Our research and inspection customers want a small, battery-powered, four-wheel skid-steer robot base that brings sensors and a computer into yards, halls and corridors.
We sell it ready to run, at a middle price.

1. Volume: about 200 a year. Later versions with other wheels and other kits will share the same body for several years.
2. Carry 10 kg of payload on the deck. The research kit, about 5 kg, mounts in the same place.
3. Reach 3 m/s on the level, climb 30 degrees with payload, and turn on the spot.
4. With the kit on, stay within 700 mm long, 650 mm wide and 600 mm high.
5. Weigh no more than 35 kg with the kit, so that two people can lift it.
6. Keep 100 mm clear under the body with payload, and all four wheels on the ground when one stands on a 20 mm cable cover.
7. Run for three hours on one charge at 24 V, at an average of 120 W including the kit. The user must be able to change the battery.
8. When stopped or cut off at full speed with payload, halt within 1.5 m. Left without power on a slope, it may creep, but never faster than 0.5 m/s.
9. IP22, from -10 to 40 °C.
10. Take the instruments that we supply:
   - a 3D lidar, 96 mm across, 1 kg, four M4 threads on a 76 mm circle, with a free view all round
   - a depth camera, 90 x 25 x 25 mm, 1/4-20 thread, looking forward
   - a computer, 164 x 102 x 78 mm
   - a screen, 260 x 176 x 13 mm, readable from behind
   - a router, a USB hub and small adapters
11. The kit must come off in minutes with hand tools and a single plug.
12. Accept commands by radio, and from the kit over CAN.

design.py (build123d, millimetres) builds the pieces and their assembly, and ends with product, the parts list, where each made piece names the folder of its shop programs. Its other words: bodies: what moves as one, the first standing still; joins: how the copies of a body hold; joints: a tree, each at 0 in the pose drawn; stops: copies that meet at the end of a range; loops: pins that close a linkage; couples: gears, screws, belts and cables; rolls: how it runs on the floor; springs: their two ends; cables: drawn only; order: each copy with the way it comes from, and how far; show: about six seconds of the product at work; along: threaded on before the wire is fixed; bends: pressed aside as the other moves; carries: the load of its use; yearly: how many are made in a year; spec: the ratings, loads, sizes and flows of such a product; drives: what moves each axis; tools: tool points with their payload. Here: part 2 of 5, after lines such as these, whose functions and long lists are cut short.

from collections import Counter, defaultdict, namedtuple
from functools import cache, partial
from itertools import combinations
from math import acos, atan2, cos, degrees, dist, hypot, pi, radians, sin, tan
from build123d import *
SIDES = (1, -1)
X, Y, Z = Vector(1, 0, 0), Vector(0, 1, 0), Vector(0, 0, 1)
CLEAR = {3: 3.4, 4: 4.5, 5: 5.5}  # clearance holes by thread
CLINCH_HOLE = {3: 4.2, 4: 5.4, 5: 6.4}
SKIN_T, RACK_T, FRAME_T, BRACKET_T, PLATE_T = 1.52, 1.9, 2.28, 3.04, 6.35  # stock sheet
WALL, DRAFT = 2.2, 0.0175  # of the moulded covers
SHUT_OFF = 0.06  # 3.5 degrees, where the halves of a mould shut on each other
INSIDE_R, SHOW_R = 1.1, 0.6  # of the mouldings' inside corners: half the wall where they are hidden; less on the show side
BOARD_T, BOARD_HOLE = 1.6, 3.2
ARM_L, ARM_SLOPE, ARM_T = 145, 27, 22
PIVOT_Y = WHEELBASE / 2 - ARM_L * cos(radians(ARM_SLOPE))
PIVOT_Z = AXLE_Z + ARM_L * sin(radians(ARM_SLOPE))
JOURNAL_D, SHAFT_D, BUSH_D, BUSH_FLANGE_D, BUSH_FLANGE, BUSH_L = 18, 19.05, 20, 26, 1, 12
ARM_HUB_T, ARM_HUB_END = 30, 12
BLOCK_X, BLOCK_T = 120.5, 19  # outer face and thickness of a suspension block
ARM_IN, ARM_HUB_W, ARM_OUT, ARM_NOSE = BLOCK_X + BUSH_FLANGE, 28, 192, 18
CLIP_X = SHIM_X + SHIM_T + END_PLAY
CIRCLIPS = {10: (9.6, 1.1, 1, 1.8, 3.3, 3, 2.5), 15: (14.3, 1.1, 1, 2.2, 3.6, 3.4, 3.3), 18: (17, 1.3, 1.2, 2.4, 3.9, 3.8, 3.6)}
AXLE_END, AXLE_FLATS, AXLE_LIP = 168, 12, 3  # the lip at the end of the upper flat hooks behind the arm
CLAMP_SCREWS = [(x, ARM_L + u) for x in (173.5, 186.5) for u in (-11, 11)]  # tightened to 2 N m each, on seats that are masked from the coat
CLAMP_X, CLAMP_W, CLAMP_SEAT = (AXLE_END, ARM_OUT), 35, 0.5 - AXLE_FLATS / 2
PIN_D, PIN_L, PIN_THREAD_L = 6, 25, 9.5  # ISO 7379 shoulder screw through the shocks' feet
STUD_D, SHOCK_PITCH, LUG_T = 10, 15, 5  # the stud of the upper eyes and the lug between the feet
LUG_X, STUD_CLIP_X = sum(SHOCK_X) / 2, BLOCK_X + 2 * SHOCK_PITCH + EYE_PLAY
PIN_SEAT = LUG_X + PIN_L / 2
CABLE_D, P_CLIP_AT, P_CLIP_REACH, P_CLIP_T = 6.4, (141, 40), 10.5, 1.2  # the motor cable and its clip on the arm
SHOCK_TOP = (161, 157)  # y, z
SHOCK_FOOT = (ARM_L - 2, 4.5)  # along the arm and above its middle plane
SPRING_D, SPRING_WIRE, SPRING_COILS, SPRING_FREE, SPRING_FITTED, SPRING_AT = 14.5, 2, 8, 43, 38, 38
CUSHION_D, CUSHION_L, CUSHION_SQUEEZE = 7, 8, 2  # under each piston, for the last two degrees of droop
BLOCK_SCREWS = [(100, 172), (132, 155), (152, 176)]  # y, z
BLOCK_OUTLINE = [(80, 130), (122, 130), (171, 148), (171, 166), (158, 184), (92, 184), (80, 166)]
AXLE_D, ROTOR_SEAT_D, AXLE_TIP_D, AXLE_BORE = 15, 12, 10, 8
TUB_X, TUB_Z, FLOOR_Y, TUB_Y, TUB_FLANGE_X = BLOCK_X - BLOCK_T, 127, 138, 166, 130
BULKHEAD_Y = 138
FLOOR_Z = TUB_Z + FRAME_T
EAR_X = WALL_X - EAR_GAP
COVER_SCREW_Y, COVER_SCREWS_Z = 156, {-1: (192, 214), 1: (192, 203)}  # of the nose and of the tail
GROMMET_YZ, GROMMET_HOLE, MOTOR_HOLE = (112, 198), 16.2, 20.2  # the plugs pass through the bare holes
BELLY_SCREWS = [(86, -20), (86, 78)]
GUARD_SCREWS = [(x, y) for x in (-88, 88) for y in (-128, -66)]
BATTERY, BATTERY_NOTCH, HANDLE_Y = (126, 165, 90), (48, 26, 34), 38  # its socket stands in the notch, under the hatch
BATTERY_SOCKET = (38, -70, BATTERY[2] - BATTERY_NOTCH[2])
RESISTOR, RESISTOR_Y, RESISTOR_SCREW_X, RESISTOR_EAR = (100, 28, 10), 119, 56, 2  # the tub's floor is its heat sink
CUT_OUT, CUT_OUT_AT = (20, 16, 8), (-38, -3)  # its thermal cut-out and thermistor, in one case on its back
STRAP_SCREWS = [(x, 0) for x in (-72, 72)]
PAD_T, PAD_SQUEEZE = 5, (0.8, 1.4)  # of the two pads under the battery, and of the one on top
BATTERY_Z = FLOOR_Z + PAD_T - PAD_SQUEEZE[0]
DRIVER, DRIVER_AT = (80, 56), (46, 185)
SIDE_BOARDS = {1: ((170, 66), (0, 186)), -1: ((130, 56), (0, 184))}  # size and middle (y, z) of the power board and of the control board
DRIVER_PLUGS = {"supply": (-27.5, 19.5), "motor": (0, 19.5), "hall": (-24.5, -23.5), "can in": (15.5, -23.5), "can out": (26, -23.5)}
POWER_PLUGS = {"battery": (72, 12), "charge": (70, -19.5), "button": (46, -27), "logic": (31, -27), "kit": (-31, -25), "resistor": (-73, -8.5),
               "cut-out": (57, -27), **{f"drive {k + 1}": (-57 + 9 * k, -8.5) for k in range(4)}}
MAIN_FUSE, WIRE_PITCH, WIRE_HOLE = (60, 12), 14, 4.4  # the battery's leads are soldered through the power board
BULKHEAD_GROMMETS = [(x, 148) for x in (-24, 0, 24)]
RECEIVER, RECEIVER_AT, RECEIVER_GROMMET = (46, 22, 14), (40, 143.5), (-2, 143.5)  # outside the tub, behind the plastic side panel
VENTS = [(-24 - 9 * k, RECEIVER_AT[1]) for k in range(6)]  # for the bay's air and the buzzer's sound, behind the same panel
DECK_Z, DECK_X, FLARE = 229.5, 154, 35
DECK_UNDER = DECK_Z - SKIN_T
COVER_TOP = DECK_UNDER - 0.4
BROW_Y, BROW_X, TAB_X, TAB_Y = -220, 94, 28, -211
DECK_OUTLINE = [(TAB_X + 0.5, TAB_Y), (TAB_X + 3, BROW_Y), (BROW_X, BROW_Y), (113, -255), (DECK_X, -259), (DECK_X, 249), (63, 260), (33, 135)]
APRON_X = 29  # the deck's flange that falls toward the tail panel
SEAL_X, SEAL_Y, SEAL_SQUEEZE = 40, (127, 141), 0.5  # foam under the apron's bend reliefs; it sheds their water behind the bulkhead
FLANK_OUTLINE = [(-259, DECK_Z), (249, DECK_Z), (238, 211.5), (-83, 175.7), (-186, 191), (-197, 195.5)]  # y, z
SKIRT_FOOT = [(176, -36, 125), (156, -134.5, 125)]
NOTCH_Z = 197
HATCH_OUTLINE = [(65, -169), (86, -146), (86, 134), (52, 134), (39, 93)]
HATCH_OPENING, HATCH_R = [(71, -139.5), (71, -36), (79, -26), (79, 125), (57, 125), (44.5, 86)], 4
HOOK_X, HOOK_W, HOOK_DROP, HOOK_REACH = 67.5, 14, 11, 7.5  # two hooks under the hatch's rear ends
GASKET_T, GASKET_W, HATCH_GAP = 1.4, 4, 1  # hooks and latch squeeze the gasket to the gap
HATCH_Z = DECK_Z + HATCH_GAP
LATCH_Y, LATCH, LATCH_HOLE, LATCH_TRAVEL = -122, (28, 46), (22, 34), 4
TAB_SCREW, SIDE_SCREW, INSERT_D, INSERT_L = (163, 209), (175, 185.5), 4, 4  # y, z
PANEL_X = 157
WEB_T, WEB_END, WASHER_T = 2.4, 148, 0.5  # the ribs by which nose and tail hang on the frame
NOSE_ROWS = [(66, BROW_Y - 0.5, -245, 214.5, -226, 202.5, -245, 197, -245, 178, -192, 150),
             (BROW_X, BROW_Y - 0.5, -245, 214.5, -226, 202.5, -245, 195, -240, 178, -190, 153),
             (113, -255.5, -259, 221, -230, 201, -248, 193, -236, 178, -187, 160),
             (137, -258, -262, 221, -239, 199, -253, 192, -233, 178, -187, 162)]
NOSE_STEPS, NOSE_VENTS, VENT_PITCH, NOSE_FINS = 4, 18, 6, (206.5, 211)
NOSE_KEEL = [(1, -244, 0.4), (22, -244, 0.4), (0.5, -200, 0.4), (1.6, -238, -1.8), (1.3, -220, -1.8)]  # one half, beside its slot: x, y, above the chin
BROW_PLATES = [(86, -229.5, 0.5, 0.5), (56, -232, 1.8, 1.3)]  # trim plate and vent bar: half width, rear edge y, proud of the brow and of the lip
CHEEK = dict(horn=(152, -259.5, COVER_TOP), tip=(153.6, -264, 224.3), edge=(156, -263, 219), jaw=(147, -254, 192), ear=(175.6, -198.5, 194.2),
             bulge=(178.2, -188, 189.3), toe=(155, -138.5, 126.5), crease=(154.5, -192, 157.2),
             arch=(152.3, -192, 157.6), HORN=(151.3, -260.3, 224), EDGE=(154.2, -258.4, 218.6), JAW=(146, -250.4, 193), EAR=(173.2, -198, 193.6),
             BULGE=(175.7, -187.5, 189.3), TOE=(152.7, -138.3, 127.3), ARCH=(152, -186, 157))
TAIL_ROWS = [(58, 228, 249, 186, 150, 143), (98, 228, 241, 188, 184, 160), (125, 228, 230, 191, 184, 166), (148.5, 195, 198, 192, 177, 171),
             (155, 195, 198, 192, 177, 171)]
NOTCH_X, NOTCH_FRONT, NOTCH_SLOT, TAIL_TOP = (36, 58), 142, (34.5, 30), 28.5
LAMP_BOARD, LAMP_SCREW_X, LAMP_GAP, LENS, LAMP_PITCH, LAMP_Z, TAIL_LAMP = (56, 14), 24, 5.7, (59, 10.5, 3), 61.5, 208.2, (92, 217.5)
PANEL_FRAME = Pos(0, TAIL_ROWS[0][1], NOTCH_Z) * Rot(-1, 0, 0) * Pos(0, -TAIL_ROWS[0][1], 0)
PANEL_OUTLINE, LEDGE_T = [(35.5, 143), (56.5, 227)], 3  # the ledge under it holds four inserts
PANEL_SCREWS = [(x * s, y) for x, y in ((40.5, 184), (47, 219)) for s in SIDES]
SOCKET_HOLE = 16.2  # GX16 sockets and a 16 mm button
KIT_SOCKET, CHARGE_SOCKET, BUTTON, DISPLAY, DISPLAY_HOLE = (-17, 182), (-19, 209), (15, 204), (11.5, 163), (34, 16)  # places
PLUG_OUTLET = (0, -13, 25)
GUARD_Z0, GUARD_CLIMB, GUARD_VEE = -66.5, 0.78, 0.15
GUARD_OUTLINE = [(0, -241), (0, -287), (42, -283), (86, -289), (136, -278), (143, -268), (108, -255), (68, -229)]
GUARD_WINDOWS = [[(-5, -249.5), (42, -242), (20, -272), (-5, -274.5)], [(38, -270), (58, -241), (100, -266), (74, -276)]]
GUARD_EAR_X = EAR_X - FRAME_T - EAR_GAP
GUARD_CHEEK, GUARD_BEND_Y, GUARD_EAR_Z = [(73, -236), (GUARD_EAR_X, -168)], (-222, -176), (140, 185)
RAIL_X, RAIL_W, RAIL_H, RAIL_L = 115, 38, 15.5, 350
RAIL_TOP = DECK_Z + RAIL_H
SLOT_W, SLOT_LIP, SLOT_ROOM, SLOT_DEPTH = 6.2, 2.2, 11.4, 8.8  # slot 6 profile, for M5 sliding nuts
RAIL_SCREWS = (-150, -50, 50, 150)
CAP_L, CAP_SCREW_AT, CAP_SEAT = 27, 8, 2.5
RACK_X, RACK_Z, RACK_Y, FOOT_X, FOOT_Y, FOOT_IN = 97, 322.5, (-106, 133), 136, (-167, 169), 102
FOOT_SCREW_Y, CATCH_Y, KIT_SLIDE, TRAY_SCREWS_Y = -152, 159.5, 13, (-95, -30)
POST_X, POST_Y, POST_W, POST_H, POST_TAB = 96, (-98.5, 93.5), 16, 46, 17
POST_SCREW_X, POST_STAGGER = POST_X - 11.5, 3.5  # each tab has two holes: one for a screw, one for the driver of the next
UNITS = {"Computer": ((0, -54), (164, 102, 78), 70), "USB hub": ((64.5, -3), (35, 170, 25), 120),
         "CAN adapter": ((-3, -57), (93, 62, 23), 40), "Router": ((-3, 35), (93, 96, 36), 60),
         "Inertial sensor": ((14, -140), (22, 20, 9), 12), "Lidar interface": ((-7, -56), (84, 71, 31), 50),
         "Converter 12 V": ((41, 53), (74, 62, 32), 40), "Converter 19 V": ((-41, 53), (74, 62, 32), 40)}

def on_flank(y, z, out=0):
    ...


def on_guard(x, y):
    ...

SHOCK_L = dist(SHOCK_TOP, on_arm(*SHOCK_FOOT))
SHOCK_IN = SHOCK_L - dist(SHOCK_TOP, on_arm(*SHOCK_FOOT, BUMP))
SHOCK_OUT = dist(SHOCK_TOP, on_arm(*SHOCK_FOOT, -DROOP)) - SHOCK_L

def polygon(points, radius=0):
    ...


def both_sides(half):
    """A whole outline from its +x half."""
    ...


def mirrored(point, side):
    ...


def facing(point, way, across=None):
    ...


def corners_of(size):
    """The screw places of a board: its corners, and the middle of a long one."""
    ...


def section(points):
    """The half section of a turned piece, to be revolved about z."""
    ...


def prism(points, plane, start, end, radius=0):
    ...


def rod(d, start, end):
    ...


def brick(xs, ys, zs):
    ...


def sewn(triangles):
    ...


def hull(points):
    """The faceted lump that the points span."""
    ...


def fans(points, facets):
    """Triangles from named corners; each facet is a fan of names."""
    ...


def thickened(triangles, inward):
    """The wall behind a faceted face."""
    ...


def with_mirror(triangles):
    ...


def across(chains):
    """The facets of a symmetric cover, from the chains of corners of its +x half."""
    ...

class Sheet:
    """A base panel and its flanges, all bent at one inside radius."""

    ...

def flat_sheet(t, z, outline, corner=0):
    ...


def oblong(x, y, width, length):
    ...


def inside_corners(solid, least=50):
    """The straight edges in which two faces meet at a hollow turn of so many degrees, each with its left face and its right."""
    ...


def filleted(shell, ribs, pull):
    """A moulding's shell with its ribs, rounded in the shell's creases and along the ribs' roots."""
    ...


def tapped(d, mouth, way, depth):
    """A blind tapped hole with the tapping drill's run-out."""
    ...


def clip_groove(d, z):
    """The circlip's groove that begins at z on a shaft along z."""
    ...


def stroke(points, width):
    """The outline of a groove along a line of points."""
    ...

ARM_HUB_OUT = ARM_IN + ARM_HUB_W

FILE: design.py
ARM_OUTLINE = [(ARM_IN, -ARM_HUB_T / 2), (ARM_HUB_OUT, -ARM_HUB_T / 2), (ARM_HUB_OUT, 62), (ARM_OUT, 108), (ARM_OUT, ARM_L + ARM_NOSE), (ARM_IN + 5, ARM_L + ARM_NOSE),
               (ARM_IN + 5, 110), (ARM_IN, 95)]
# The window ends well short of the neck, so that the arm bears as hard a knock as its journal
ARM_WINDOW = [(134, 84), (153, 84), (179, 112), (179, 124), (138, 124), (138, 108), (134, 96)]
# Room for the springs, and a slot on each side of the lug for the feet, as (x, x, y, y)
SHOCK_ROOMS = [(110, BLOCK_X + 2 * SHOCK_PITCH, 88, 136), (110, LUG_X - LUG_T / 2, 128, ARM_L + 8), (LUG_X + LUG_T / 2, PIN_SEAT, 128, ARM_L + 8)]
SHOCK_POCKETS, SHOCK_FLOOR = [[(x0, y0), (x1, y0), (x1, y1), (x0, y1)] for x0, x1, y0, y1 in SHOCK_ROOMS], -2.5
CABLE_WINDOW = oblong(163.5, ARM_L, 9, 16)
CABLE_WAY, CABLE_ROOF = [(155.5, 118), (163, 118), (163, 131), (167, 138), (167, ARM_L), (159.5, ARM_L), (155.5, 135)], 4
AXLE_GROOVE = oblong(180, ARM_L, 40, AXLE_D + 0.1)
LIP_POCKET, LIP_ROOF = oblong(AXLE_END + AXLE_LIP - 4, ARM_L, 8, 18), AXLE_D / 2 + 0.3
CLAMP_POCKET = [(AXLE_END - 3.5, ARM_L - ARM_NOSE), (200, ARM_L - ARM_NOSE), (200, ARM_L + ARM_NOSE + 8), (AXLE_END - 3.5, ARM_L + ARM_NOSE + 8)]
POCKET_R, CROOK_R = 3.5, 8  # inside corners take the cutters' radii
ARM_CHAMFER, ARM_RAMP, PIN_TAP = 5, (ARM_HUB_T - ARM_T) / 2, (PIN_SEAT, 163)
ARM_STEP = [(ARM_HUB_END - ARM_RAMP, ARM_HUB_T / 2), (ARM_HUB_END, ARM_T / 2), (2 * ARM_L, ARM_T / 2), (2 * ARM_L, ARM_HUB_T / 2)]  # off each face, beyond the hub
P_CLIP_SCREW, P_CLIP_TAP = (P_CLIP_AT[0] - P_CLIP_REACH, P_CLIP_AT[1]), 8


def arm_outline(hand=1):
    outline = polygon([(x, hand * y) for x, y in ARM_OUTLINE])
    crooks = [(x, hand * y, 0) for x, y in (ARM_OUTLINE[2], ARM_OUTLINE[6])]
    return outline.fillet_2d(CROOK_R, [outline.vertices().sort_by_distance(p)[0] for p in crooks])


def arm(hand):
    with BuildPart() as arm:
        extrude(arm_outline(), ARM_HUB_T / 2, both=True)
        chamfer(arm.edges().filter_by(Axis.X).group_by(Axis.Y)[0], ARM_CHAMFER)
        add([prism([(u, side * w) for u, w in ARM_STEP], Plane.YZ, ARM_IN, ARM_OUT) for side in SIDES], mode=Mode.SUBTRACT)
        extrude(polygon(ARM_WINDOW, POCKET_R), ARM_T, both=True, mode=Mode.SUBTRACT)
        extrude(polygon(CABLE_WINDOW, POCKET_R), ARM_T, both=True, mode=Mode.SUBTRACT)
        add([prism(pocket, Plane.XY, SHOCK_FLOOR, ARM_T, POCKET_R) for pocket in SHOCK_POCKETS], mode=Mode.SUBTRACT)
        add(prism(CABLE_WAY, Plane.XY, -ARM_T, CABLE_ROOF, POCKET_R), mode=Mode.SUBTRACT)
        add(prism(AXLE_GROOVE, Plane.XY, -ARM_T, AXLE_FLATS / 2, POCKET_R), mode=Mode.SUBTRACT)
        add(prism(LIP_POCKET, Plane.XY, -ARM_T, LIP_ROOF, POCKET_R), mode=Mode.SUBTRACT)
        add(prism(CLAMP_POCKET, Plane.XY, -ARM_T, CLAMP_SEAT, POCKET_R), mode=Mode.SUBTRACT)
        with Locations(CLAMP_SCREWS):
            Hole(CLEAR[4] / 2)
        add(rod(BUSH_D, (ARM_IN, 0, 0), (ARM_HUB_OUT, 0, 0)), mode=Mode.SUBTRACT)
        add(rod(PIN_D, (ARM_IN, *SHOCK_FOOT), (PIN_SEAT - 1, *SHOCK_FOOT)), mode=Mode.SUBTRACT)
        add(rod(5, *((x, *SHOCK_FOOT) for x in PIN_TAP)), mode=Mode.SUBTRACT)
        add(tapped(4, (*P_CLIP_SCREW, ARM_T / 2), -Z, P_CLIP_TAP), mode=Mode.SUBTRACT)
        if hand < 0:
            mirror(about=Plane.XZ, mode=Mode.REPLACE)
    return arm.part


def make_arm_a():
    return arm(1)


def make_arm_b():
    return arm(-1)


def axle_clamp_sheet():
    return flat_sheet(PLATE_T, -AXLE_FLATS / 2 - PLATE_T, oblong(sum(CLAMP_X) / 2, 0, CLAMP_X[1] - CLAMP_X[0], CLAMP_W), 3)


def make_axle_clamp():
    with BuildPart() as clamp:
        add(axle_clamp_sheet().folded())
        with Locations([(x, u - ARM_L) for x, u in CLAMP_SCREWS]):
            Hole(4 / 2, ARM_T)
    return clamp.part


BLOCK_WINDOW, BLOCK_R = [(112, 163), (140, 163), (140, 178), (112, 178)], 5.5


def make_suspension_block():
    """Drawn lying down: x and y are the robot's y and z."""
    with BuildPart() as block:
        extrude(polygon(BLOCK_OUTLINE, BLOCK_R), BLOCK_T / 2, both=True)
        extrude(polygon(BLOCK_WINDOW, BLOCK_R), BLOCK_T, both=True, mode=Mode.SUBTRACT)
        with Locations((PIVOT_Y, PIVOT_Z)):
            Hole(JOURNAL_D / 2, BLOCK_T)
        with Locations(SHOCK_TOP):
            Hole(STUD_D / 2, BLOCK_T)
        with Locations(BLOCK_SCREWS):
            Hole(CLEAR[5] / 2, BLOCK_T)
        add(rod(5, (PIVOT_Y, PIVOT_Z, 0), (PIVOT_Y, 120, 0)), mode=Mode.SUBTRACT)  # set screw
    return block.part


RUNNING_FIT = 0.015  # off the radius of the journals and the stud
SHAFT_END, STUD_END = CLIP_X + 2.8, STUD_CLIP_X + 2.4
SHAFT_HALF = [(SHAFT_D / 2, TUB_X - 3), (JOURNAL_D / 2 - RUNNING_FIT, TUB_X - 1), (JOURNAL_D / 2 - RUNNING_FIT, SHAFT_END, 0.5), (0, SHAFT_END)]
PIVOT_SHAFT = [*[(r, -z, *c) for r, z, *c in reversed(SHAFT_HALF)], *SHAFT_HALF]
SHOCK_STUD = [(0, TUB_X - 2), (6.1, TUB_X - 2, 0.4), (6.1, TUB_X), (STUD_D / 2 - RUNNING_FIT, TUB_X), (STUD_D / 2 - RUNNING_FIT, STUD_END, 0.5), (0, STUD_END)]


def make_pivot_shaft():
    with BuildPart() as shaft:
        revolve(section(PIVOT_SHAFT), Axis.Z)
        for z in (CLIP_X, -CLIP_X - CIRCLIPS[JOURNAL_D][1]):
            revolve(clip_groove(JOURNAL_D, z), Axis.Z, mode=Mode.SUBTRACT)
    return shaft.part


def make_shock_stud():
    """It passes through the whole block, so that it stands the knocks of a bottoming shock."""
    with BuildPart() as stud:
        revolve(section(SHOCK_STUD), Axis.Z)
        revolve(clip_groove(STUD_D, STUD_CLIP_X), Axis.Z, mode=Mode.SUBTRACT)
    return stud.part


# A shock's own z runs from its top eye down to its foot.
PISTON, PISTON_D, ROD_D, ROD_END, SPRING_PILOT_R, BODY_END = (25, 28), 10, 3.5, SPRING_AT + SPRING_FITTED - 1.5, 5, 45
CUSHION_AT = PISTON[1] + SHOCK_OUT - CUSHION_SQUEEZE


def shock_eye(z, pin, width):
    with BuildPart() as eye:
        add(rod(pin + 4, (-3.5, 0, z), (3.5, 0, z)))
        add(rod(pin + 2.5, (-width / 2, 0, z), (width / 2, 0, z)))
    return eye.part


def make_shock_body():
    top, bottom, seat, recess = PISTON[0] - SHOCK_IN, PISTON[1] + SHOCK_OUT, CUSHION_AT + CUSHION_L, CUSHION_D / 2 + 0.7
    with BuildPart() as body:
        revolve(section([(0, 2), (3.2, 2), (3.2, 11), (7, 14), (7, 22), (6.2, 22), (6.2, SPRING_AT - 3), (SPRING_D / 2, SPRING_AT - 3), (SPRING_D / 2, SPRING_AT),
                         (SPRING_PILOT_R, SPRING_AT), (SPRING_PILOT_R, BODY_END, 0.3),
                         (1.8, BODY_END), (1.8, seat), (recess, seat), (recess, bottom), (PISTON_D / 2, bottom), (PISTON_D / 2, top), (0, top)]), Axis.Z)
        for z in range(24, SPRING_AT - 3, 2):  # ribs of the preload collar
            revolve(section(oblong(6.6, z, 1.2, 1)), Axis.Z)
        add(shock_eye(0, STUD_D, SHOCK_PITCH - 0.2))
        add(rod(STUD_D + 0.03, (-PIN_L, 0, 0), (PIN_L, 0, 0)), mode=Mode.SUBTRACT)
    return body.part


def make_shock_rod():
    r = PISTON_D / 2 - 0.05
    return turned([(0, PISTON[0]), (r, PISTON[0]), (r, PISTON[1]), (ROD_D / 2, PISTON[1]), (ROD_D / 2, ROD_END), (1.5, ROD_END), (1.5, ROD_END + 6, 0.3),
                   (0, ROD_END + 6)])


def make_shock_foot():
    seat = SPRING_AT + SPRING_FITTED
    with BuildPart() as foot:
        revolve(section([(0, ROD_END + 8), (1.5, ROD_END + 8), (1.5, ROD_END), (SPRING_PILOT_R, ROD_END), (SPRING_PILOT_R, seat), (SPRING_D / 2, seat), (SPRING_D / 2, seat + 1.5),
                         (3.3, seat + 4), (3.3, SHOCK_L - 2), (0, SHOCK_L - 2)]), Axis.Z)
        add(shock_eye(SHOCK_L, PIN_D, SHOCK_PITCH - LUG_T - 0.4))
        add(rod(PIN_D + 0.06, (-PIN_L, 0, SHOCK_L), (PIN_L, 0, SHOCK_L)), mode=Mode.SUBTRACT)
    return foot.part


def make_shock_spring():
    with BuildPart() as spring:
        with BuildSketch():
            Circle(SPRING_D / 2)
            Circle(SPRING_D / 2 - SPRING_WIRE, mode=Mode.SUBTRACT)
        extrude(amount=SPRING_FITTED)
    return spring.part


# ---------------------------------------------------------------- Frame

def bent(sheet, brushed=False):
    with BuildPart() as piece:
        add(sheet.folded(brushed))
    return piece.part


def side_board_screws(side):
    size, (y, z) = SIDE_BOARDS[side]
    return [Vector(side * TUB_X, y + u, z + v) for u, v in corners_of(size)]


def resistor_screws():
    return [(side * RESISTOR_SCREW_X, RESISTOR_Y) for side in SIDES]


def driver_screws():
    return [Vector(side * DRIVER_AT[0] + u, BULKHEAD_Y, DRIVER_AT[1] + v) for side in SIDES for u, v in corners_of(DRIVER)]

def tub_sheet():
    sheet = flat_sheet(FRAME_T, TUB_Z, oblong(0, 0, 2 * TUB_X, 2 * FLOOR_Y))
    sheet.base.holes(CLINCH_HOLE[4], [(side * x, y, TUB_Z) for side in SIDES for x, y in BELLY_SCREWS])
    sheet.base.holes(CLINCH_HOLE[5], [(x, y, TUB_Z) for x, y in GUARD_SCREWS])
    sheet.base.holes(CLINCH_HOLE[4], [(x, y, TUB_Z) for x, y in STRAP_SCREWS + resistor_screws()])
    rear_edge = [(FLOOR_Y, TUB_Z), (FLOOR_Y, TUB_Z + 14), (153, 165), (TUB_Y, 165), (TUB_Y, DECK_UNDER - FRAME_T)]
    for side in SIDES:
        x = side * TUB_X
        wall = sheet.flange(sheet.base, [(x, y, z) for y, z in [(-FLOOR_Y, TUB_Z), *both_sides(rear_edge)[:-1]]], 3)
        for end in SIDES:
            wall.holes(SHAFT_D + 0.6, [(x, end * PIVOT_Y, PIVOT_Z)])
            wall.holes(CLINCH_HOLE[5], [(x, end * y, z) for y, z in BLOCK_SCREWS[:2]])
            wall.holes(CLEAR[5], [(x, end * y, z) for y, z in BLOCK_SCREWS[2:]])
            wall.holes(CLEAR[4], [(x, end * COVER_SCREW_Y, z) for z in COVER_SCREWS_Z[end]])
            wall.holes(MOTOR_HOLE, [(x, end * GROMMET_YZ[0], GROMMET_YZ[1])])
        wall.holes(CLINCH_HOLE[3], side_board_screws(side))
        if side < 0:
            wall.holes(GROMMET_HOLE, [(x, *RECEIVER_GROMMET)])
            wall.holes(5, [(x, *p) for p in VENTS])
        top = sheet.flange(wall, [(u, y, DECK_UNDER - FRAME_T) for u, y in [(x, -TUB_Y), (x, TUB_Y), (side * TUB_FLANGE_X, TUB_Y), (side * TUB_FLANGE_X, -TUB_Y)]],
                           4)
        top.holes(CLINCH_HOLE[4], [(side * RAIL_X, y, DECK_UNDER) for y in RAIL_SCREWS])
    return sheet


def make_tub():
    return bent(tub_sheet(), brushed=True)


def bulkhead_sheet():
    """Drawn as the rear one, with the holes for either end; its flanges point away from the battery."""
    low, high, y, edge, seat = FLOOR_Z + 0.5, DECK_UNDER - 1, BULKHEAD_Y - FRAME_T, EAR_X - 4.8, DECK_UNDER - PAD_T + SEAL_SQUEEZE
    sheet = Sheet(FRAME_T, Plane((0, y, 0), x_dir=X, z_dir=Y),
                  [(x, y, z) for x, z in both_sides([(edge - 2, low), (edge, low + 8), (edge, 166), (EAR_X, 166), (EAR_X, 222), (edge, 222), (edge, high),
                                                     (SEAL_X + 1, high), (SEAL_X + 0.5, seat), (APRON_X + 1, seat), (APRON_X + 1, 217)])])
    sheet.base.holes(CLINCH_HOLE[3], driver_screws())
    sheet.base.holes(GROMMET_HOLE, [(x, y, z) for x, z in BULKHEAD_GROMMETS])
    for side in SIDES:
        x = side * EAR_X
        ear = sheet.flange(sheet.base, [(x, y, 166), (x, y, 222), (x, TUB_Y - 2, 222), (x, TUB_Y - 2, 166)], 3)
        ear.holes(CLINCH_HOLE[5], [(x, *BLOCK_SCREWS[2])])
        ear.holes(CLINCH_HOLE[4], [(x, COVER_SCREW_Y, z) for z in sorted({*COVER_SCREWS_Z[-1], *COVER_SCREWS_Z[1]})])
    return sheet


def make_bulkhead():
    return bent(bulkhead_sheet())


STRAP_W, STRAP_X, STRAP_TOE, STRAP_Z = 40, BATTERY[0] / 2 + SKIN_T + 0.5, 77.2, BATTERY_Z + BATTERY[2] + PAD_T - PAD_SQUEEZE[1]


def battery_strap_sheet():
    top, foot, half = STRAP_Z + SKIN_T, FLOOR_Z + SKIN_T, STRAP_W / 2
    sheet = Sheet(SKIN_T, Plane((0, 0, top), x_dir=X, z_dir=-Z), [(x, y, top) for x, y in oblong(0, 0, 2 * STRAP_X, STRAP_W)])
    for side in SIDES:
        x, toe_x = side * STRAP_X, side * STRAP_TOE
        leg = sheet.flange(sheet.base, [(x, -half, top), (x, half, top), (x, half, foot), (x, -half, foot)])
        toe = sheet.flange(leg, [(x, -half, foot), (x, half, foot), (toe_x, half, foot), (toe_x, -half, foot)], 4)
        toe.holes(CLEAR[4], [(u, y, foot) for u, y in STRAP_SCREWS if u * side > 0])
    return sheet


def make_battery_strap():
    return bent(battery_strap_sheet())


def battery_pad_sheet():
    return flat_sheet(PAD_T, 0, oblong(0, 0, BATTERY[0] - 14, STRAP_W), 4)


def make_battery_pad():
    return bent(battery_pad_sheet())


XT60 = (13.2, 5.8, 7.5)  # the nose of the socket


def make_battery():
    (width, length, high), (across, along, down) = BATTERY, BATTERY_NOTCH
    with BuildPart() as pack:
        Box(*BATTERY, align=(Align.CENTER, Align.CENTER, Align.MIN))
        fillet(pack.edges(), 4)
        add(brick((width / 2 - across, width), (-length, along - length / 2), (high - down, high)), mode=Mode.SUBTRACT)
        with Locations(BATTERY_SOCKET):
            Box(*XT60, align=(Align.CENTER, Align.CENTER, Align.MIN))
    return pack.part


def make_battery_handle():
    """Webbing that runs round the cells, under the sleeve; z = 0 is the pack's top."""
    with BuildPart() as handle:
        add(prism(both_sides([(36, 5), (54, 0), (50, 0), (35.8, 3.8)]), Plane.XZ, -10, 10))
    return handle.part


def make_battery_plug():
    with BuildPart() as plug:
        with BuildSketch():
            RectangleRounded(15.8, 8.2, 1)
        extrude(amount=17)
        Box(XT60[0] - 0.04, XT60[1] - 0.04, XT60[2] + 0.3, align=(Align.CENTER, Align.CENTER, Align.MIN), mode=Mode.SUBTRACT)
    return plug.part


def make_brake_resistor():
    with BuildPart() as resistor:
        Box(*RESISTOR, align=(Align.CENTER, Align.CENTER, Align.MIN))
        chamfer(resistor.edges().filter_by(Axis.X).group_by(Axis.Z)[-1], 2)
        with BuildSketch():
            RectangleRounded(2 * RESISTOR_SCREW_X + 12, RESISTOR[1] - 4, 3)
            with GridLocations(2 * RESISTOR_SCREW_X, 0, 2, 1):
                Circle(CLEAR[4] / 2, mode=Mode.SUBTRACT)
        extrude(amount=RESISTOR_EAR)
    return resistor.part


def make_resistor_cut_out():
    with BuildPart() as case:
        Box(*CUT_OUT, align=(Align.CENTER, Align.CENTER, Align.MIN))
        fillet(case.edges().filter_by(Axis.Z), 4)
        with Locations((0, 0, CUT_OUT[2])):
            Cylinder(2, 3, align=(Align.CENTER, Align.CENTER, Align.MIN))  # reset button
    return case.part


def make_receiver():
    with BuildPart() as receiver:
        Box(*RECEIVER, align=(Align.CENTER, Align.CENTER, Align.MIN))
        fillet(receiver.edges().filter_by(Axis.Z), 3)
    return receiver.part


def bare_board(size, holes):
    with BuildPart() as board:
        with BuildSketch():
            RectangleRounded(*size, 2)
            with Locations(holes):
                Circle(BOARD_HOLE / 2, mode=Mode.SUBTRACT)
        extrude(amount=BOARD_T)
    return board.part


def make_driver_board():
    x, y = DRIVER_PLUGS["motor"]
    with BuildPart() as board:
        add(bare_board(DRIVER, corners_of(DRIVER)))
        with Locations([(x + side * 8, y - 3.2) for side in SIDES]):
            Hole(3 / 2)  # pegs of the Mega-Fit motor plug
    return board.part


def make_power_board():
    size, (x, y) = SIDE_BOARDS[1][0], POWER_PLUGS["battery"]
    with BuildPart() as board:
        add(bare_board(size, corners_of(size)))
        with Locations([(x, y + side * WIRE_PITCH / 2) for side in SIDES]):
            Hole(WIRE_HOLE / 2)
        with Locations(MAIN_FUSE):
            Hole(2.4 / 2)  # peg of the fuse holder
    return board.part


def make_control_board():
    size = SIDE_BOARDS[-1][0]
    return bare_board(size, corners_of(size))


def make_lamp_board():
    return bare_board(LAMP_BOARD, [(side * LAMP_SCREW_X, 0) for side in SIDES])


def make_thermal_pad():
    with BuildPart() as pad:
        Box(DRIVER[0] - 20, 24, 4, align=(Align.CENTER, Align.CENTER, Align.MIN))
    return pad.part


# ---------------------------------------------------------------- Shell

def cap_screws():
    return [(side * RAIL_X, end * (RAIL_L / 2 + CAP_SCREW_AT)) for side in SIDES for end in SIDES]


def deck_sheet():
    sheet = Sheet(SKIN_T, Plane((0, 0, DECK_Z), x_dir=X, z_dir=-Z), [(x, y, DECK_Z) for x, y in both_sides(DECK_OUTLINE)], 1.5)
    sheet.base.window([(x, y, DECK_Z) for x, y in both_sides(HATCH_OPENING)], HATCH_R)
    sheet.base.holes(CLEAR[4], [(side * RAIL_X, y, DECK_Z) for side in SIDES for y in RAIL_SCREWS])
    sheet.base.holes(CLINCH_HOLE[3], [(x, y, DECK_Z) for x, y in cap_screws()])
    for side in SIDES:
        outline = [mirrored(on_flank(y, z), side) for y, z in FLANK_OUTLINE]
        flank = sheet.flange(sheet.base, outline, 1.5)
        flank.holes(CLINCH_HOLE[3], [mirrored(on_flank(*TAB_SCREW), side)])
        sheet.flange(flank, [outline[4], outline[3], *(mirrored(Vector(p), side) for p in SKIRT_FOOT)], 1.5)
    x, y = APRON_X, DECK_OUTLINE[-1][1]
    sheet.flange(sheet.base, [(-x, y, DECK_Z), (x, y, DECK_Z), (x, y + 14, NOTCH_Z + 4.5), (-x, y + 14, NOTCH_Z + 4.5)], 1.5, relief=True)
    return sheet


def make_deck():
    return bent(deck_sheet(), brushed=True)


def deck_seal_sheet():
    (front, rear), inner = SEAL_Y, APRON_X - SEAL_SQUEEZE
    return flat_sheet(PAD_T, DECK_UNDER - PAD_T, both_sides([(SEAL_X, front), (SEAL_X, rear), (inner, rear), (inner, DECK_OUTLINE[-1][1] - 2)]), 0.5)


def make_deck_seal():
    return bent(deck_seal_sheet())


def hatch_sheet():
    sheet = flat_sheet(SKIN_T, HATCH_Z, both_sides(HATCH_OUTLINE), 6)
    sheet.base.window([(x, y, HATCH_Z) for x, y in oblong(0, LATCH_Y, *LATCH_HOLE)])
    return sheet


def hatch_gasket_sheet():
    edge = both_sides(HATCH_OPENING)
    inner, outer = (stroke(edge + edge[:2], 2 * out)[1:len(edge) + 1] for out in (-0.5, -0.5 - GASKET_W))
    sheet = flat_sheet(GASKET_T, HATCH_Z - GASKET_T, [(p.X, p.Y) for p in outer], HATCH_R + GASKET_W / 2)
    sheet.base.window([(p.X, p.Y, HATCH_Z) for p in inner], HATCH_R)
    return sheet


def make_hatch_gasket():
    return bent(hatch_gasket_sheet())


def make_hatch():
    return bent(hatch_sheet(), brushed=True)


HOOK_Y = HATCH_OPENING[3][1]


def hatch_hook_sheet():
    """Its leg stands in the end of the opening, and its toe bears under the deck."""
    def edge(y, z):
        return [(side * HOOK_W / 2, y, z) for side in SIDES]
    heel, knee, ankle, toe = edge(HOOK_Y - 22, HATCH_Z), edge(HOOK_Y - 0.5, HATCH_Z), edge(HOOK_Y - 0.5, HATCH_Z - HOOK_DROP), edge(HOOK_Y + HOOK_REACH, DECK_UNDER)
    sheet = Sheet(SKIN_T, Plane((0, 0, HATCH_Z), x_dir=X, z_dir=-Z), [*heel, *knee[::-1]], 2)
    sheet.flange(sheet.flange(sheet.base, [*knee, *ankle[::-1]]), [*ankle, *toe[::-1]], 2)
    return sheet


def make_hatch_hook():
    return bent(hatch_hook_sheet())


LATCH_EDGE, LATCH_GRIP = HATCH_OPENING[0][1] - LATCH_Y, DECK_UNDER - HATCH_Z - SKIN_T  # the deck's edge and its underside, from the latch
PAWL_W, LATCH_DEPTH = 17, 11


def make_hatch_latch():
    """A finger slides it back in its hole against its own spring leg. Its pawl lies under the deck's edge, and its body keeps the hooks in."""
    front, rear = -LATCH_HOLE[1] / 2 + 0.1, LATCH_HOLE[1] / 2 - LATCH_TRAVEL - 1.5
    with BuildPart() as latch:
        with BuildSketch():
            RectangleRounded(*LATCH, 1.5)
        extrude(amount=1.5)
        with BuildSketch():
            with Locations((0, (front + rear) / 2)):
                RectangleRounded(LATCH_HOLE[0] - 0.2, rear - front, 1.2)
        extrude(amount=-LATCH_DEPTH)
        add(prism([(-12, LATCH_GRIP), (LATCH_EDGE - 3, LATCH_GRIP), (front, -LATCH_DEPTH), (-12, -LATCH_DEPTH)], Plane.YZ, -PAWL_W / 2, PAWL_W / 2))
        add(prism([(rear - 1, -LATCH_DEPTH), (rear + 1, -LATCH_DEPTH), (-front, -0.3), (-front - 1.2, -0.3)], Plane.YZ, -5, 5))  # spring leg
        for s in SIDES:  # barbs
            add(prism([(s * 10, -SKIN_T), (s * 11.5, -SKIN_T), (s * 10, -8)], Plane.XZ, -4, 4))
        add(brick((-PAWL_W / 2, PAWL_W / 2), (-14, 14), (1, 2)), mode=Mode.SUBTRACT)
        with BuildSketch(Plane.XY.offset(3 - LATCH_DEPTH)):  # finger well
            with Locations((0, -2)):
                SlotOverall(21, 14.5, rotation=90)
        extrude(amount=12, mode=Mode.SUBTRACT)
    return latch.part


def lamp_places():
    """Each lamp's frame on the outside of its wall, with z pointing in: three in the nose, two in the tail."""
    front = [facing((k * LAMP_PITCH, NOSE_ROWS[0][4], LAMP_Z), Y, X) for k in (-1, 0, 1)]
    rear = [facing((s * TAIL_LAMP[0], TAIL_ROWS[0][1], TAIL_LAMP[1]), -Y, -X) for s in SIDES]
    return front, rear


def lamp_seat():
    """What a lamp adds to its wall, and what it cuts away."""
    root, foot, floor = 3.2, 3.4 + INSIDE_R, WALL - 0.02
    profile = section([(0, 1), (foot, 1), (foot, floor), (root, floor), (3, WALL + LAMP_GAP), (0, WALL + LAMP_GAP)])
    boss = Solid.revolve(profile.fillet_2d(INSIDE_R, profile.vertices().sort_by_distance((root, 0, floor))[:1]), 360, Axis.Z)
    bosses = [Pos(X=s * LAMP_SCREW_X) * boss for s in SIDES]
    cuts = [brick((-19, 19), (-3, 3), (-1, WALL + 1)), *(rod(2.3, (s * LAMP_SCREW_X, 0, 1), (s * LAMP_SCREW_X, 0, WALL + LAMP_GAP)) for s in SIDES)]
    return bosses, cuts


def rib(xs, zs, root, tip, draft=DRAFT):
    """A bar along y whose four sides lean in from its root to its tip."""
    inward = draft * abs(tip - root)
    return hull([(x + dx * lean_in, y, z + dz * lean_in) for y, lean_in in ((root, 0), (tip, inward)) for x, dx in zip(sorted(xs), SIDES)
                 for z, dz in zip(sorted(zs), SIDES)])


def web(side, end, room):
    """It lies against the tub's wall, and clears the suspension block."""
    draft, y, top = 0.01, COVER_SCREW_Y, COVER_SCREWS_Z[end][1] + 5
    plan = [(side * (TUB_X + draft * (TUB_Y - WEB_END)), end * WEB_END), (side * (TUB_X - draft * 100), end * (TUB_Y + 100)),
            (side * (TUB_X + WEB_T + draft * (TUB_Y + 100 - y)), end * (TUB_Y + 100)), (side * (TUB_X + WEB_T - draft * (y - WEB_END)), end * WEB_END)]
    outline = [(WEB_END, 186.5), (176, 186), (190, 164), (260, 160), (260, top + 1.6), (WEB_END, top)]
    return prism(plan, Plane.XY, 150, 230) & prism([(end * v, z) for v, z in outline], Plane.YZ, -2 * TUB_X, 2 * TUB_X) & room


def web_holes(end):
    return [rod(CLEAR[4], *((side * x, end * COVER_SCREW_Y, z) for x in (TUB_X - 1, TUB_X + WEB_T + 1))) for side in SIDES for z in COVER_SCREWS_Z[end]]


def nose_section(row):
    """The corners of the outside from the deck down, then in capitals those of the inside going up again."""
    x, top, lip_y, lip_z, back, floor, sill_y, sill_z, chin_y, chin_z, rear_y, rear_z = row
    run, drop, tip = (sill_y - back) / NOSE_STEPS, (sill_z - floor) / NOSE_STEPS, min(top + 0.3, lip_y + 3.5)
    corners = dict(top=(top, COVER_TOP), brow=(lip_y, lip_z + 4), lip=(lip_y, lip_z), roof=(back, lip_z - 0.6), floor=(back, floor))
    for k in range(1, NOSE_STEPS + 1):
        corners |= {f"tread{k}": (back + run * k, floor + drop * (k - 1) - 0.2), f"riser{k}": (back + run * k, floor + drop * k)}
    corners |= dict(chin=(chin_y, chin_z), rear=(rear_y, rear_z), REAR=(rear_y + 0.8, rear_z + 2.1), CHIN=(chin_y + WALL, chin_z + 1.4),
                    SILL=(sill_y + 2.6 + (chin_y - sill_y) / 6, sill_z - 1.6),
                    FLOOR=(back + WALL, floor - 2.6), ROOF=(back + WALL, lip_z + 1.6), LIP=(tip, lip_z + 2.1), BROW=(tip, lip_z + 3.3),
                    TOP=(top + 0.6, COVER_TOP - 2.3))
    return {name: Vector(x, *p) for name, p in corners.items()}


def between_corners(section, start, end, y, above):
    """(y, z) of a point of the nose's middle, above the facet between two corners."""
    a, b = section[start], section[end]
    return y, a.Z + (b.Z - a.Z) * (y - a.Y) / (b.Y - a.Y) + above


@cache
def nose_moulding():
    """Its cavity draws off to the front."""
    sections = [nose_section(row) for row in NOSE_ROWS]
    steps, sill = " ".join(name for name in sections[0] if name[-1].isdigit()), f"riser{NOSE_STEPS}"
    outside = ["horn top brow tip", "tip brow lip edge", "edge lip roof floor jaw", f"jaw floor {steps}", f"jaw {sill} chin arch crease", "arch chin rear",
               "ear horn tip edge jaw", "jaw crease bulge ear", "crease toe bulge"]
    inside = ["HORN TOP BROW LIP ROOF EDGE", "EDGE ROOF FLOOR JAW", "JAW FLOOR SILL CHIN ARCH", "ARCH CHIN REAR", "EAR HORN EDGE JAW", "JAW ARCH BULGE EAR",
              "ARCH TOE BULGE"]
    rim = ["top horn HORN TOP", "horn ear EAR HORN", "ear bulge BULGE EAR", "bulge toe TOE BULGE", "ARCH TOE toe crease arch", "ARCH arch rear REAR"]
    end = fans(sections[-1] | CHEEK, outside + inside + rim)
    room = thickened(across([[p + Y for name, p in section.items() if name.islower()] for section in sections[1:3]]), Y * 150)
    bosses, cuts = lamp_seat()
    lip_y, lip_z, back, floor, sill_y = NOSE_ROWS[0][2:7]
    back_wall = [(BROW_X + 1, back), *((row[0], row[4]) for row in NOSE_ROWS[2:])]
    fins = [hull([(side * (x + inward * dx), y + dy, z + dz * half) for (x, y), inward in zip(ends, SIDES) for dx, dy, half in ((0.5, 1, 0.7), (0.8, -5, 0.55))
                  for dz in SIDES]) for side in SIDES for z in NOSE_FINS for ends in zip(back_wall, back_wall[1:])]  # beside the lamps
    with BuildPart() as nose:
        shell = sewn(across([[*section.values(), section["top"]] for section in sections]) + with_mirror(end))
        add(filleted(shell, [*fins, *(web(side, -1, room) for side in SIDES)], -Y))
        tab = [(BROW_Y - 6.5, 224.4), (BROW_Y - 2.5, 230.6), (TAB_Y - 0.5, 231), (TAB_Y - 0.5, 228.8), (BROW_Y - 0.5, 228.4), (BROW_Y - 0.5, COVER_TOP),
               (BROW_Y - 1.5, 226)]
        add(prism(tab, Plane.YZ, -40, 40) & prism(both_sides([(TAB_X + 1, BROW_Y - 8), (TAB_X + 2, BROW_Y - 0.5), (TAB_X - 1, TAB_Y)]), Plane.XY, 220, 235))
        add(prism(both_sides([(53, 179.5), (64, 187.5), (55, 195.5)]), Plane.XZ, -sill_y - 1, 1.2 - sill_y))  # badge
        brow, chin = (partial(between_corners, sections[0], *names) for names in (("top", "brow"), ("chin", "rear")))
        for x, y, up, out in BROW_PLATES:
            plate = [brow(y + 1, -0.3), brow(y - 3.5 * up, up), brow(lip_y - out, up), (lip_y - out, lip_z + 0.5), (lip_y + 1, lip_z + 0.4), brow(lip_y + 1, -0.5)]
            add(prism(plate, Plane.YZ, -x, x) & prism(both_sides([(x - 1, lip_y - 3), (x, y + 2)]), Plane.XY, 200, 235))
        for side in SIDES:
            add(hull([(side * x, *chin(y, above)) for x, y, above in NOSE_KEEL]))
            add(rib((side * (LAMP_PITCH / 2 - 0.9), side * (LAMP_PITCH / 2 + 0.9)), (floor - 1, lip_z + 0.5), back + 1, back - 4))  # bars between the lamps
        add([place * boss for place in lamp_places()[0] for boss in bosses])
        add([place * cut for place in lamp_places()[0] for cut in cuts], mode=Mode.SUBTRACT)
        with Locations((0, lip_y - BROW_PLATES[1][3], lip_z + 2.8)):
            with GridLocations(VENT_PITCH, 0, NOSE_VENTS, 1):
                Box(4, 4, 2.6, mode=Mode.SUBTRACT)
    return nose.part


def make_nose():
    with BuildPart() as nose:
        add(nose_moulding())
        add(web_holes(-1), mode=Mode.SUBTRACT)
    return nose.part


def tail_section(row):
    x, wall, tip_y, tip_z, front_y, front_z = row
    outside = [(wall, NOTCH_Z - 0.5), (tip_y, tip_z), (tip_y - 2, tip_z - 4), (front_y, front_z)]
    inside = [(front_y - 1, front_z + 2.1), (tip_y - 3.6, tip_z - 2.2), (tip_y - 3.2, tip_z - 1), (wall - 2, NOTCH_Z - 2)]
    return [Vector(x, *p) for p in outside + inside]


@cache
def tail_moulding():
    """Its cavity draws off to the rear."""
    sections = [tail_section(row) for row in TAIL_ROWS]
    (corner_x, wall_y, *_), (end_x, end_y, *_) = TAIL_ROWS[2:4]
    room = thickened(across([[Vector(s[0].X, s[0].Y - 1, 226), *(p - Y for p in s[:4])] for s in sections[:3]]), Y * -150)
    (front_x, rear_x), (gate_y, gate_z) = NOTCH_X, TAIL_ROWS[0][4:]
    walls = [(front_x, NOTCH_FRONT), (rear_x, wall_y), (corner_x, wall_y), (end_x, end_y), (PANEL_X, end_y), (PANEL_X, end_y - WALL), (end_x - 1, end_y - WALL),
             (corner_x - 1, wall_y - WALL), (rear_x + 1.8, wall_y - WALL), (front_x + WALL, NOTCH_FRONT)]
    ledge = [(NOTCH_SLOT[1], 221), (NOTCH_SLOT[0], NOTCH_FRONT), (front_x + 1, NOTCH_FRONT), (rear_x + 1, wall_y)]
    side_wall = [(167, 180), (177, 172.3), (195.3, 189), (196, 191.6), (193.8, 195.5), (193.8, 230), (167, 230)]
    (bosses, cuts), ribs = lamp_seat(), []

    def between(low, high):
        return prism(oblong(0, 200, 400, 200), Plane(PANEL_FRAME), low, high)

    def side_slab(side, inside, outside, lean_in=0):
        plan = [(160, inside), (210, inside - 50 * lean_in), (210, outside), (160, outside)]
        return prism([(side * (PANEL_X - PANEL_T - DRAFT * (y - 166) + dx), y) for y, dx in plan], Plane.XY, 160, 230)
    with BuildPart() as tail:
        add(sewn(across([[*s, s[0]] for s in sections]) + with_mirror([[sections[-1][k] for k in t] for i in range(3)
                for t in ((i, i + 1, 6 - i), (i, 6 - i, 7 - i))])))
        add(prism(both_sides(ledge), Plane.XY, 190, 230) & between(-LEDGE_T, 0))
        add(rib((-9, 9), (gate_z, gate_z + 2), gate_y, gate_y + 2.5))  # land for the gate
        for s in SIDES:
            add(prism([(s * x, y) for x, y in walls], Plane.XY, 190, 230) & between(-WALL, TAIL_TOP))
            add(side_slab(s, -1.8, 2, SHUT_OFF - DRAFT) & prism(side_wall, Plane.YZ, -200, 200) & between(-40, TAIL_TOP))
            add(side_slab(s, 0, 5), mode=Mode.SUBTRACT)
            ribs.append(web(s, 1, room))
            for above, out in ((-7.2, 11), (-12, 11), (-16.8, 8)):  # louvre fins
                x, z = s * TAIL_LAMP[0], TAIL_LAMP[1] + above
                ribs.append(hull([(x + s * dx, wall_y + dy, z + dz * half) for dx, dy, half in ((-32, -1, 0.9), (31, -1, 0.9), (-31, out, 0.65), (18, out, 0.65))
                                  for dz in SIDES]))
        add(filleted(tail.solid(), ribs, Y), mode=Mode.REPLACE)
        for s in SIDES:
            add(side_slab(s, -4.4, -1) & prism([(169, 181.3), (186.3, 181), (195.5, 190), (169, 189.6)], Plane.YZ, -200, 200))  # pad for the insert
        add([place * boss for place in lamp_places()[1] for boss in bosses])
        add([place * cut for place in lamp_places()[1] for cut in cuts], mode=Mode.SUBTRACT)
    return tail.part


def make_tail():
    with BuildPart() as tail:
        add(tail_moulding())
        add(web_holes(1), mode=Mode.SUBTRACT)
        add([rod(INSERT_D, (s * (PANEL_X - 9), *SIDE_SCREW), (s * PANEL_X, *SIDE_SCREW)) for s in SIDES], mode=Mode.SUBTRACT)
        add([PANEL_FRAME * rod(INSERT_D, (*p, 1), (*p, -LEDGE_T - 1)) for p in PANEL_SCREWS], mode=Mode.SUBTRACT)
    return tail.part


def under_flank(y):
    """Just under the flank's lower edge."""
    (y1, z1), (y0, z0) = FLANK_OUTLINE[2:4]
    return on_flank(y, z0 + (z1 - z0) * (y - y0) / (y1 - y0) - 0.8, -0.4)


PANEL_T, PANEL_LOW, BELLY_SEAT = 3, 123.5, 124.6
TAB_T = PANEL_T * cos(radians(FLARE))


def tab_frame(side):
    """On the flank's face, where the side panel's tab is screwed on."""
    return facing(mirrored(on_flank(*TAB_SCREW), side), mirrored(on_flank(0, DECK_Z, 1) - on_flank(0, DECK_Z), side))


@cache
def side_panel_moulding(side):
    """Three stepped ribs sweep back from the skirt to the tab. Its cavity draws off to the side."""
    edge = {y: under_flank(y) for y in (152, 172)}
    tab = [p + X * out for p in (on_flank(157, 214), on_flank(171, 214), *(on_flank(y, p.Z + 0.1) for y, p in edge.items())) for out in (0, PANEL_T)]
    root = [*tab[4:], *(under_flank(y) - X * PANEL_T for y in (151.5, 172.5)), *(p + Vector(PANEL_T, 0, -1.6) for p in edge.values()),
            (169, 152, 197.2), (168, 172, 200)]
    points = dict(front=under_flank(-79), mid=under_flank(148), end=under_flank(191), foot1=(175.5, -33, PANEL_LOW), foot2=(170, -27, PANEL_LOW),
                  foot3=(160, -18, PANEL_LOW), heel=(PANEL_X, 136, PANEL_LOW), back=(PANEL_X, 192, 197),
                  r1=(190, -51, 171), s1=(184.5, -46, 167.5), r2=(181, -18, 165), s2=(173, -14, 161), r3=(168, 12, 158), s3=(159.5, 15, 153),
                  q1=(171.5, 148, 197.5), p1=(168.5, 148, 195.8), q2=(166.5, 148, 194), p2=(163.5, 148, 192.3), q3=(161.5, 148, 190.5), p3=(PANEL_X, 150, 188))
    facets = ["front mid q1 r1", "front r1 foot1", "r1 q1 p1 s1", "r1 s1 foot1", "s1 p1 q2 r2", "s1 r2 foot2 foot1", "r2 q2 p2 s2", "r2 s2 foot2", "s2 p2 q3 r3",
              "s2 r3 foot3 foot2", "r3 q3 p3 s3", "r3 s3 foot3",
              "p3 heel foot3 s3", "p3 back heel", "end mid q1 p1 q2 p2 q3 p3 back"]
    face = fans(points, facets)
    with BuildPart() as panel:
        lip = prism([(79, 124.7), (180, 123.8), (180, 127.8), (79, 126.82)], Plane.XZ, -100, 50) & prism([(79, -29), (180, -31), (180, 90), (79, 88)], Plane.XY, 120,
                130)
        lip &= thickened([[p - X for p in t] for t in face], X * -120)  # under the tub
        add(filleted(thickened(face, X * -PANEL_T), [lip], X))
        add([hull(tab), hull(root)])
        add(rod(CLEAR[3], (150, *SIDE_SCREW), (165, *SIDE_SCREW)), mode=Mode.SUBTRACT)
        with BuildSketch(Plane.YZ.offset(PANEL_X - 1.5)):  # clear the ends of stud and shaft
            with Locations(SHOCK_TOP):
                Rectangle(STUD_D + 3, STUD_D + 3)
            with Locations((PIVOT_Y, PIVOT_Z)):
                Circle(JOURNAL_D / 2 + 2)
        extrude(amount=-PANEL_T, taper=-30, mode=Mode.SUBTRACT)
        if side < 0:
            mirror(about=Plane.YZ, mode=Mode.REPLACE)
    return panel.part


def side_panel(side):
    with BuildPart() as panel:
        add(side_panel_moulding(side))
        add(tab_frame(side) * rod(CLEAR[3], (0, 0, -1), (0, 0, TAB_T + 1)), mode=Mode.SUBTRACT)
        add([rod(CLEAR[4], (side * x, y, PANEL_LOW), (side * x, y, TUB_Z)) for x, y in BELLY_SCREWS], mode=Mode.SUBTRACT)
    return panel.part


def make_left_side_panel():
    return side_panel(1)


def make_right_side_panel():
    return side_panel(-1)


def lens_sheet():
    return flat_sheet(LENS[2], -LENS[2], oblong(0, 0, *LENS[:2]), 1)


def make_lens():
    return bent(lens_sheet())


def tail_panel_sheet():
    sheet = flat_sheet(SKIN_T, 0, both_sides(PANEL_OUTLINE), 3)
    sheet.base.holes(SOCKET_HOLE, (KIT_SOCKET, CHARGE_SOCKET, BUTTON))
    sheet.base.window(oblong(*DISPLAY, *DISPLAY_HOLE), 0.5)
    sheet.base.holes(CLEAR[3], PANEL_SCREWS)
    return sheet


def make_tail_panel():
    return bent(tail_panel_sheet())


def make_socket():
    """GX16 panel socket; z = 0 is the panel's back."""
    with BuildPart() as socket:
        revolve(section([(0, -12), (4.5, -12), (4.5, -7.5), (8, -7.5), (8, -2.5), (9.5, -2.5), (9.5, 0), (8, 0), (8, 11.5, 0.5), (6.6, 11.5), (6.6, 2), (0, 2)]),
                Axis.Z)
    return socket.part


def make_panel_nut():
    with BuildPart() as nut:
        with BuildSketch():
            RegularPolygon(9, 6, major_radius=False)
            Circle(8, mode=Mode.SUBTRACT)
        extrude(amount=2)
    return nut.part

def make_kit_plug():
    """Right-angle GX16 plug; its ring screws onto the socket."""
    with BuildPart() as plug:
        revolve(section([(0, 2.2), (6.5, 2.2), (6.5, 11.5), (8, 11.5), (8, 5), (9.3, 5, 0.4), (9.3, 14, 0.6), (7.5, 14), (7.5, 31, 1), (0, 31)]), Axis.Z)
        add(rod(10, (0, 0, PLUG_OUTLET[2]), PLUG_OUTLET))
    return plug.part


def make_socket_cap():
    return turned([(0, 11.5), (8, 11.5), (8, 5), (9.3, 5, 0.4), (9.3, 13.5, 0.8), (0, 13.5)])


def make_stop_button():
    """Its mushroom stands behind the screen's lower edge, where a hand can strike it from above."""
    with BuildPart() as button:
        revolve(section([(0, -22), (7, -22), (7, -15), (8, -15), (8, 0), (10, 0), (10, 5, 0.8), (7, 5), (7, 14), (14.5, 16), (14.5, 21, 2), (9, 25), (0, 25)]),
                Axis.Z)
        with GridLocations(4, 0, 3, 1):
            add(brick((-0.25, 0.25), (-1.4, 1.4), (-27, -22)))  # solder tabs
    return button.part


def make_battery_display():
    with BuildPart() as display:
        Box(DISPLAY_HOLE[0] + 4, DISPLAY_HOLE[1] + 4, 2, align=(Align.CENTER, Align.CENTER, Align.MIN))
        Box(DISPLAY_HOLE[0] - 0.4, DISPLAY_HOLE[1] - 0.4, 13, align=(Align.CENTER, Align.CENTER, Align.MAX))
        for s in SIDES:  # barbs
            add(prism([(s * 16, -SKIN_T), (s * 17.5, -SKIN_T), (s * 16, -8)], Plane.XZ, -4, 4))
        with Locations((0, 0, 2)):
            Box(28, 11, 0.8, mode=Mode.SUBTRACT)
    return display.part


def guard_plane(side):
    return Plane(on_guard(0, -250), x_dir=(0, -1, GUARD_CLIMB), z_dir=(side * GUARD_VEE, -GUARD_CLIMB, -1))


def guard_sheet():
    halves = {side: [on_guard(side * x, y) for x, y in GUARD_OUTLINE] for side in SIDES}
    sheet = Sheet(PLATE_T, guard_plane(1), halves[1], 3)
    for side, panel in zip(SIDES, (sheet.base, sheet.flange(sheet.base, halves[-1], 3))):
        for window in GUARD_WINDOWS:
            panel.window([on_guard(0, y) + Vector(side, 0, GUARD_VEE) * x for x, y in window], 2)
    return sheet


def make_guard():
    return bent(guard_sheet())


def cheek_x(y):
    (x0, y0), (x1, y1) = GUARD_CHEEK
    return x0 + (x1 - x0) * (y - y0) / (y1 - y0)


def guard_bracket_sheet():
    """A foot under the tub, bolted close to both its walls, and two cheeks whose ears are bolted 50 higher up."""
    low, (foot_x, rear_y) = TUB_Z - BRACKET_T, (v + 8 for v in GUARD_SCREWS[-1])
    (front, back), (ear_low, ear_top), ear_y, (screw_y, screw_z) = GUARD_BEND_Y, GUARD_EAR_Z, GUARD_CHEEK[1][1], BLOCK_SCREWS[2]
    outline = [(foot_x - 6, rear_y), (foot_x, rear_y - 6), (foot_x, -136), (cheek_x(back), back), (cheek_x(front), front), (cheek_x(front) - 12, front)]
    sheet = flat_sheet(BRACKET_T, low, both_sides(outline))
    sheet.base.holes(CLEAR[5], [(u, y, low) for u, y in GUARD_SCREWS])
    for window in (oblong(0, -178, 116, 56), oblong(0, -97, 140, 44)):
        sheet.base.window([(u, y, low) for u, y in window], 8)
    foot, head = (on_guard(cheek_x(y), y) for y in (-234, -246.5))
    cheek = [(front, low), (back, low), (ear_y, ear_low), (ear_y, ear_top), (ear_y - 6, ear_top), (-186, 146), (-238, 146), (head.Y, head.Z),
             (foot.Y, foot.Z + 0.01), (front, foot.Z + 2)]
    tab = [(ear_y, ear_low), (ear_y, ear_top), (9 - screw_y, ear_top), (9 - screw_y, screw_z - 9), (ear_y + 12, ear_low)]
    for side in SIDES:
        wall = sheet.flange(sheet.base, [(side * cheek_x(y), y, z) for y, z in cheek], relief=True)
        ear = sheet.flange(wall, [(side * GUARD_EAR_X, y, z) for y, z in tab], 3)
        ear.holes(CLINCH_HOLE[5], [(side * GUARD_EAR_X, -screw_y, screw_z)])
    return sheet


def make_guard_bracket():
    return bent(guard_bracket_sheet())


def rail_section():
    """The outline with its T slot, and the two cells."""
    w, h, lip = RAIL_W / 2, RAIL_H, RAIL_H - SLOT_LIP
    half = [(w - 0.8, 0), (w, 0.8), (w, h - 0.8), (w - 0.8, h), (SLOT_W / 2 + 0.4, h), (SLOT_W / 2, h - 0.4), (SLOT_W / 2, lip), (SLOT_ROOM / 2, lip),
            (SLOT_ROOM / 2, h - SLOT_DEPTH + 1.5), (SLOT_ROOM / 2 - 1.5, h - SLOT_DEPTH)]
    cell = [(8.8, 2), (w - 3, 2), (w - 2, 3), (w - 2, h - 3), (w - 3, h - 2), (8.8, h - 2), (7.8, h - 3), (7.8, 3)]
    return both_sides(half), [[(s * x, z) for x, z in cell] for s in SIDES]


RAIL_SEAT, RAIL_WELL = 2.5, 8  # metal under the heads of the rail screws, and their counterbore


def make_rail():
    outline, cells = rail_section()
    with BuildPart() as rail:
        add(prism(outline, Plane.XZ, -RAIL_L / 2, RAIL_L / 2))
        add([prism(cell, Plane.XZ, -RAIL_L, RAIL_L) for cell in cells], mode=Mode.SUBTRACT)
        with Locations([(0, y, RAIL_H) for y in RAIL_SCREWS]):
            CounterBoreHole(CLEAR[4] / 2, RAIL_WELL / 2, RAIL_H - RAIL_SEAT)
    return rail.part


CAP_WALL, CAP_WELL = 2, 16


def make_rail_cap():
    w, t, top, well = RAIL_W / 2, CAP_WALL, RAIL_H - CAP_WALL, CAP_WELL / 2

    def lump(corners):
        return hull([(s * x, y, z) for s in SIDES for x, y, z in corners])
    with BuildPart() as cap:
        add(lump([(w + 0.5, 0.1, 0), (w + 0.5, CAP_L - 2, 0), (w - 1.5, CAP_L, 0), (w, 0.4, RAIL_H), (w, CAP_L - 9.5, RAIL_H), (w - 2, CAP_L - 7.5, RAIL_H)]))
        add(lump([(w + 0.5 - t, t, 0), (w + 0.5 - t, CAP_L - 2.6, 0), (w - t, t + 0.3, top), (w - t, CAP_L - 9.1, top)]), mode=Mode.SUBTRACT)
        add(lump([(well + t - 0.4, 1, 0), (well + t - 0.4, 14.9, 0), (well + t, 1, top + 1), (well + t, 15.3, top + 1)]))  # the screw's well, open to the rail
        add(lump([(well - 0.4, -1, CAP_SEAT), (well - 0.4, 13, CAP_SEAT), (well, -1, RAIL_H), (well, 13.4, RAIL_H)]), mode=Mode.SUBTRACT)
        fillet(list(inside_corners(cap.part, 20)), t / 2)
        with Locations((0, CAP_SCREW_AT)):
            Hole(CLEAR[3] / 2)
    return cap.part


# ---------------------------------------------------------------- Rack

def unit_screws(*names):
    return [(UNITS[n][0][0], UNITS[n][0][1] + s * UNITS[n][2] / 2) for n in names for s in SIDES]


def post_screws(hole=-1):
    """The top shelf takes the tabs' other hole."""
    return [(side * POST_SCREW_X, y + side * hole * POST_STAGGER) for side in SIDES for y in POST_Y]


def tray_screws():
    """Their heads lie in the rails' slots, so that the whole kit comes off with two screws and one plug"""
    return [(side * RAIL_X, y) for side in SIDES for y in TRAY_SCREWS_Y]


def rack_normal(side):
    return Vector(side * (RACK_Z - RAIL_TOP), 0, FOOT_X - RACK_X).normalized()


LOWER_UNITS, UPPER_UNITS = ("USB hub", "CAN adapter", "Router", "Inertial sensor"), ("Lidar interface", "Converter 12 V", "Converter 19 V")
CABLE_SLOT = [(-78, -40), (-58, -40), (-58, 14), (-78, 14)]  # through the base and the middle shelf
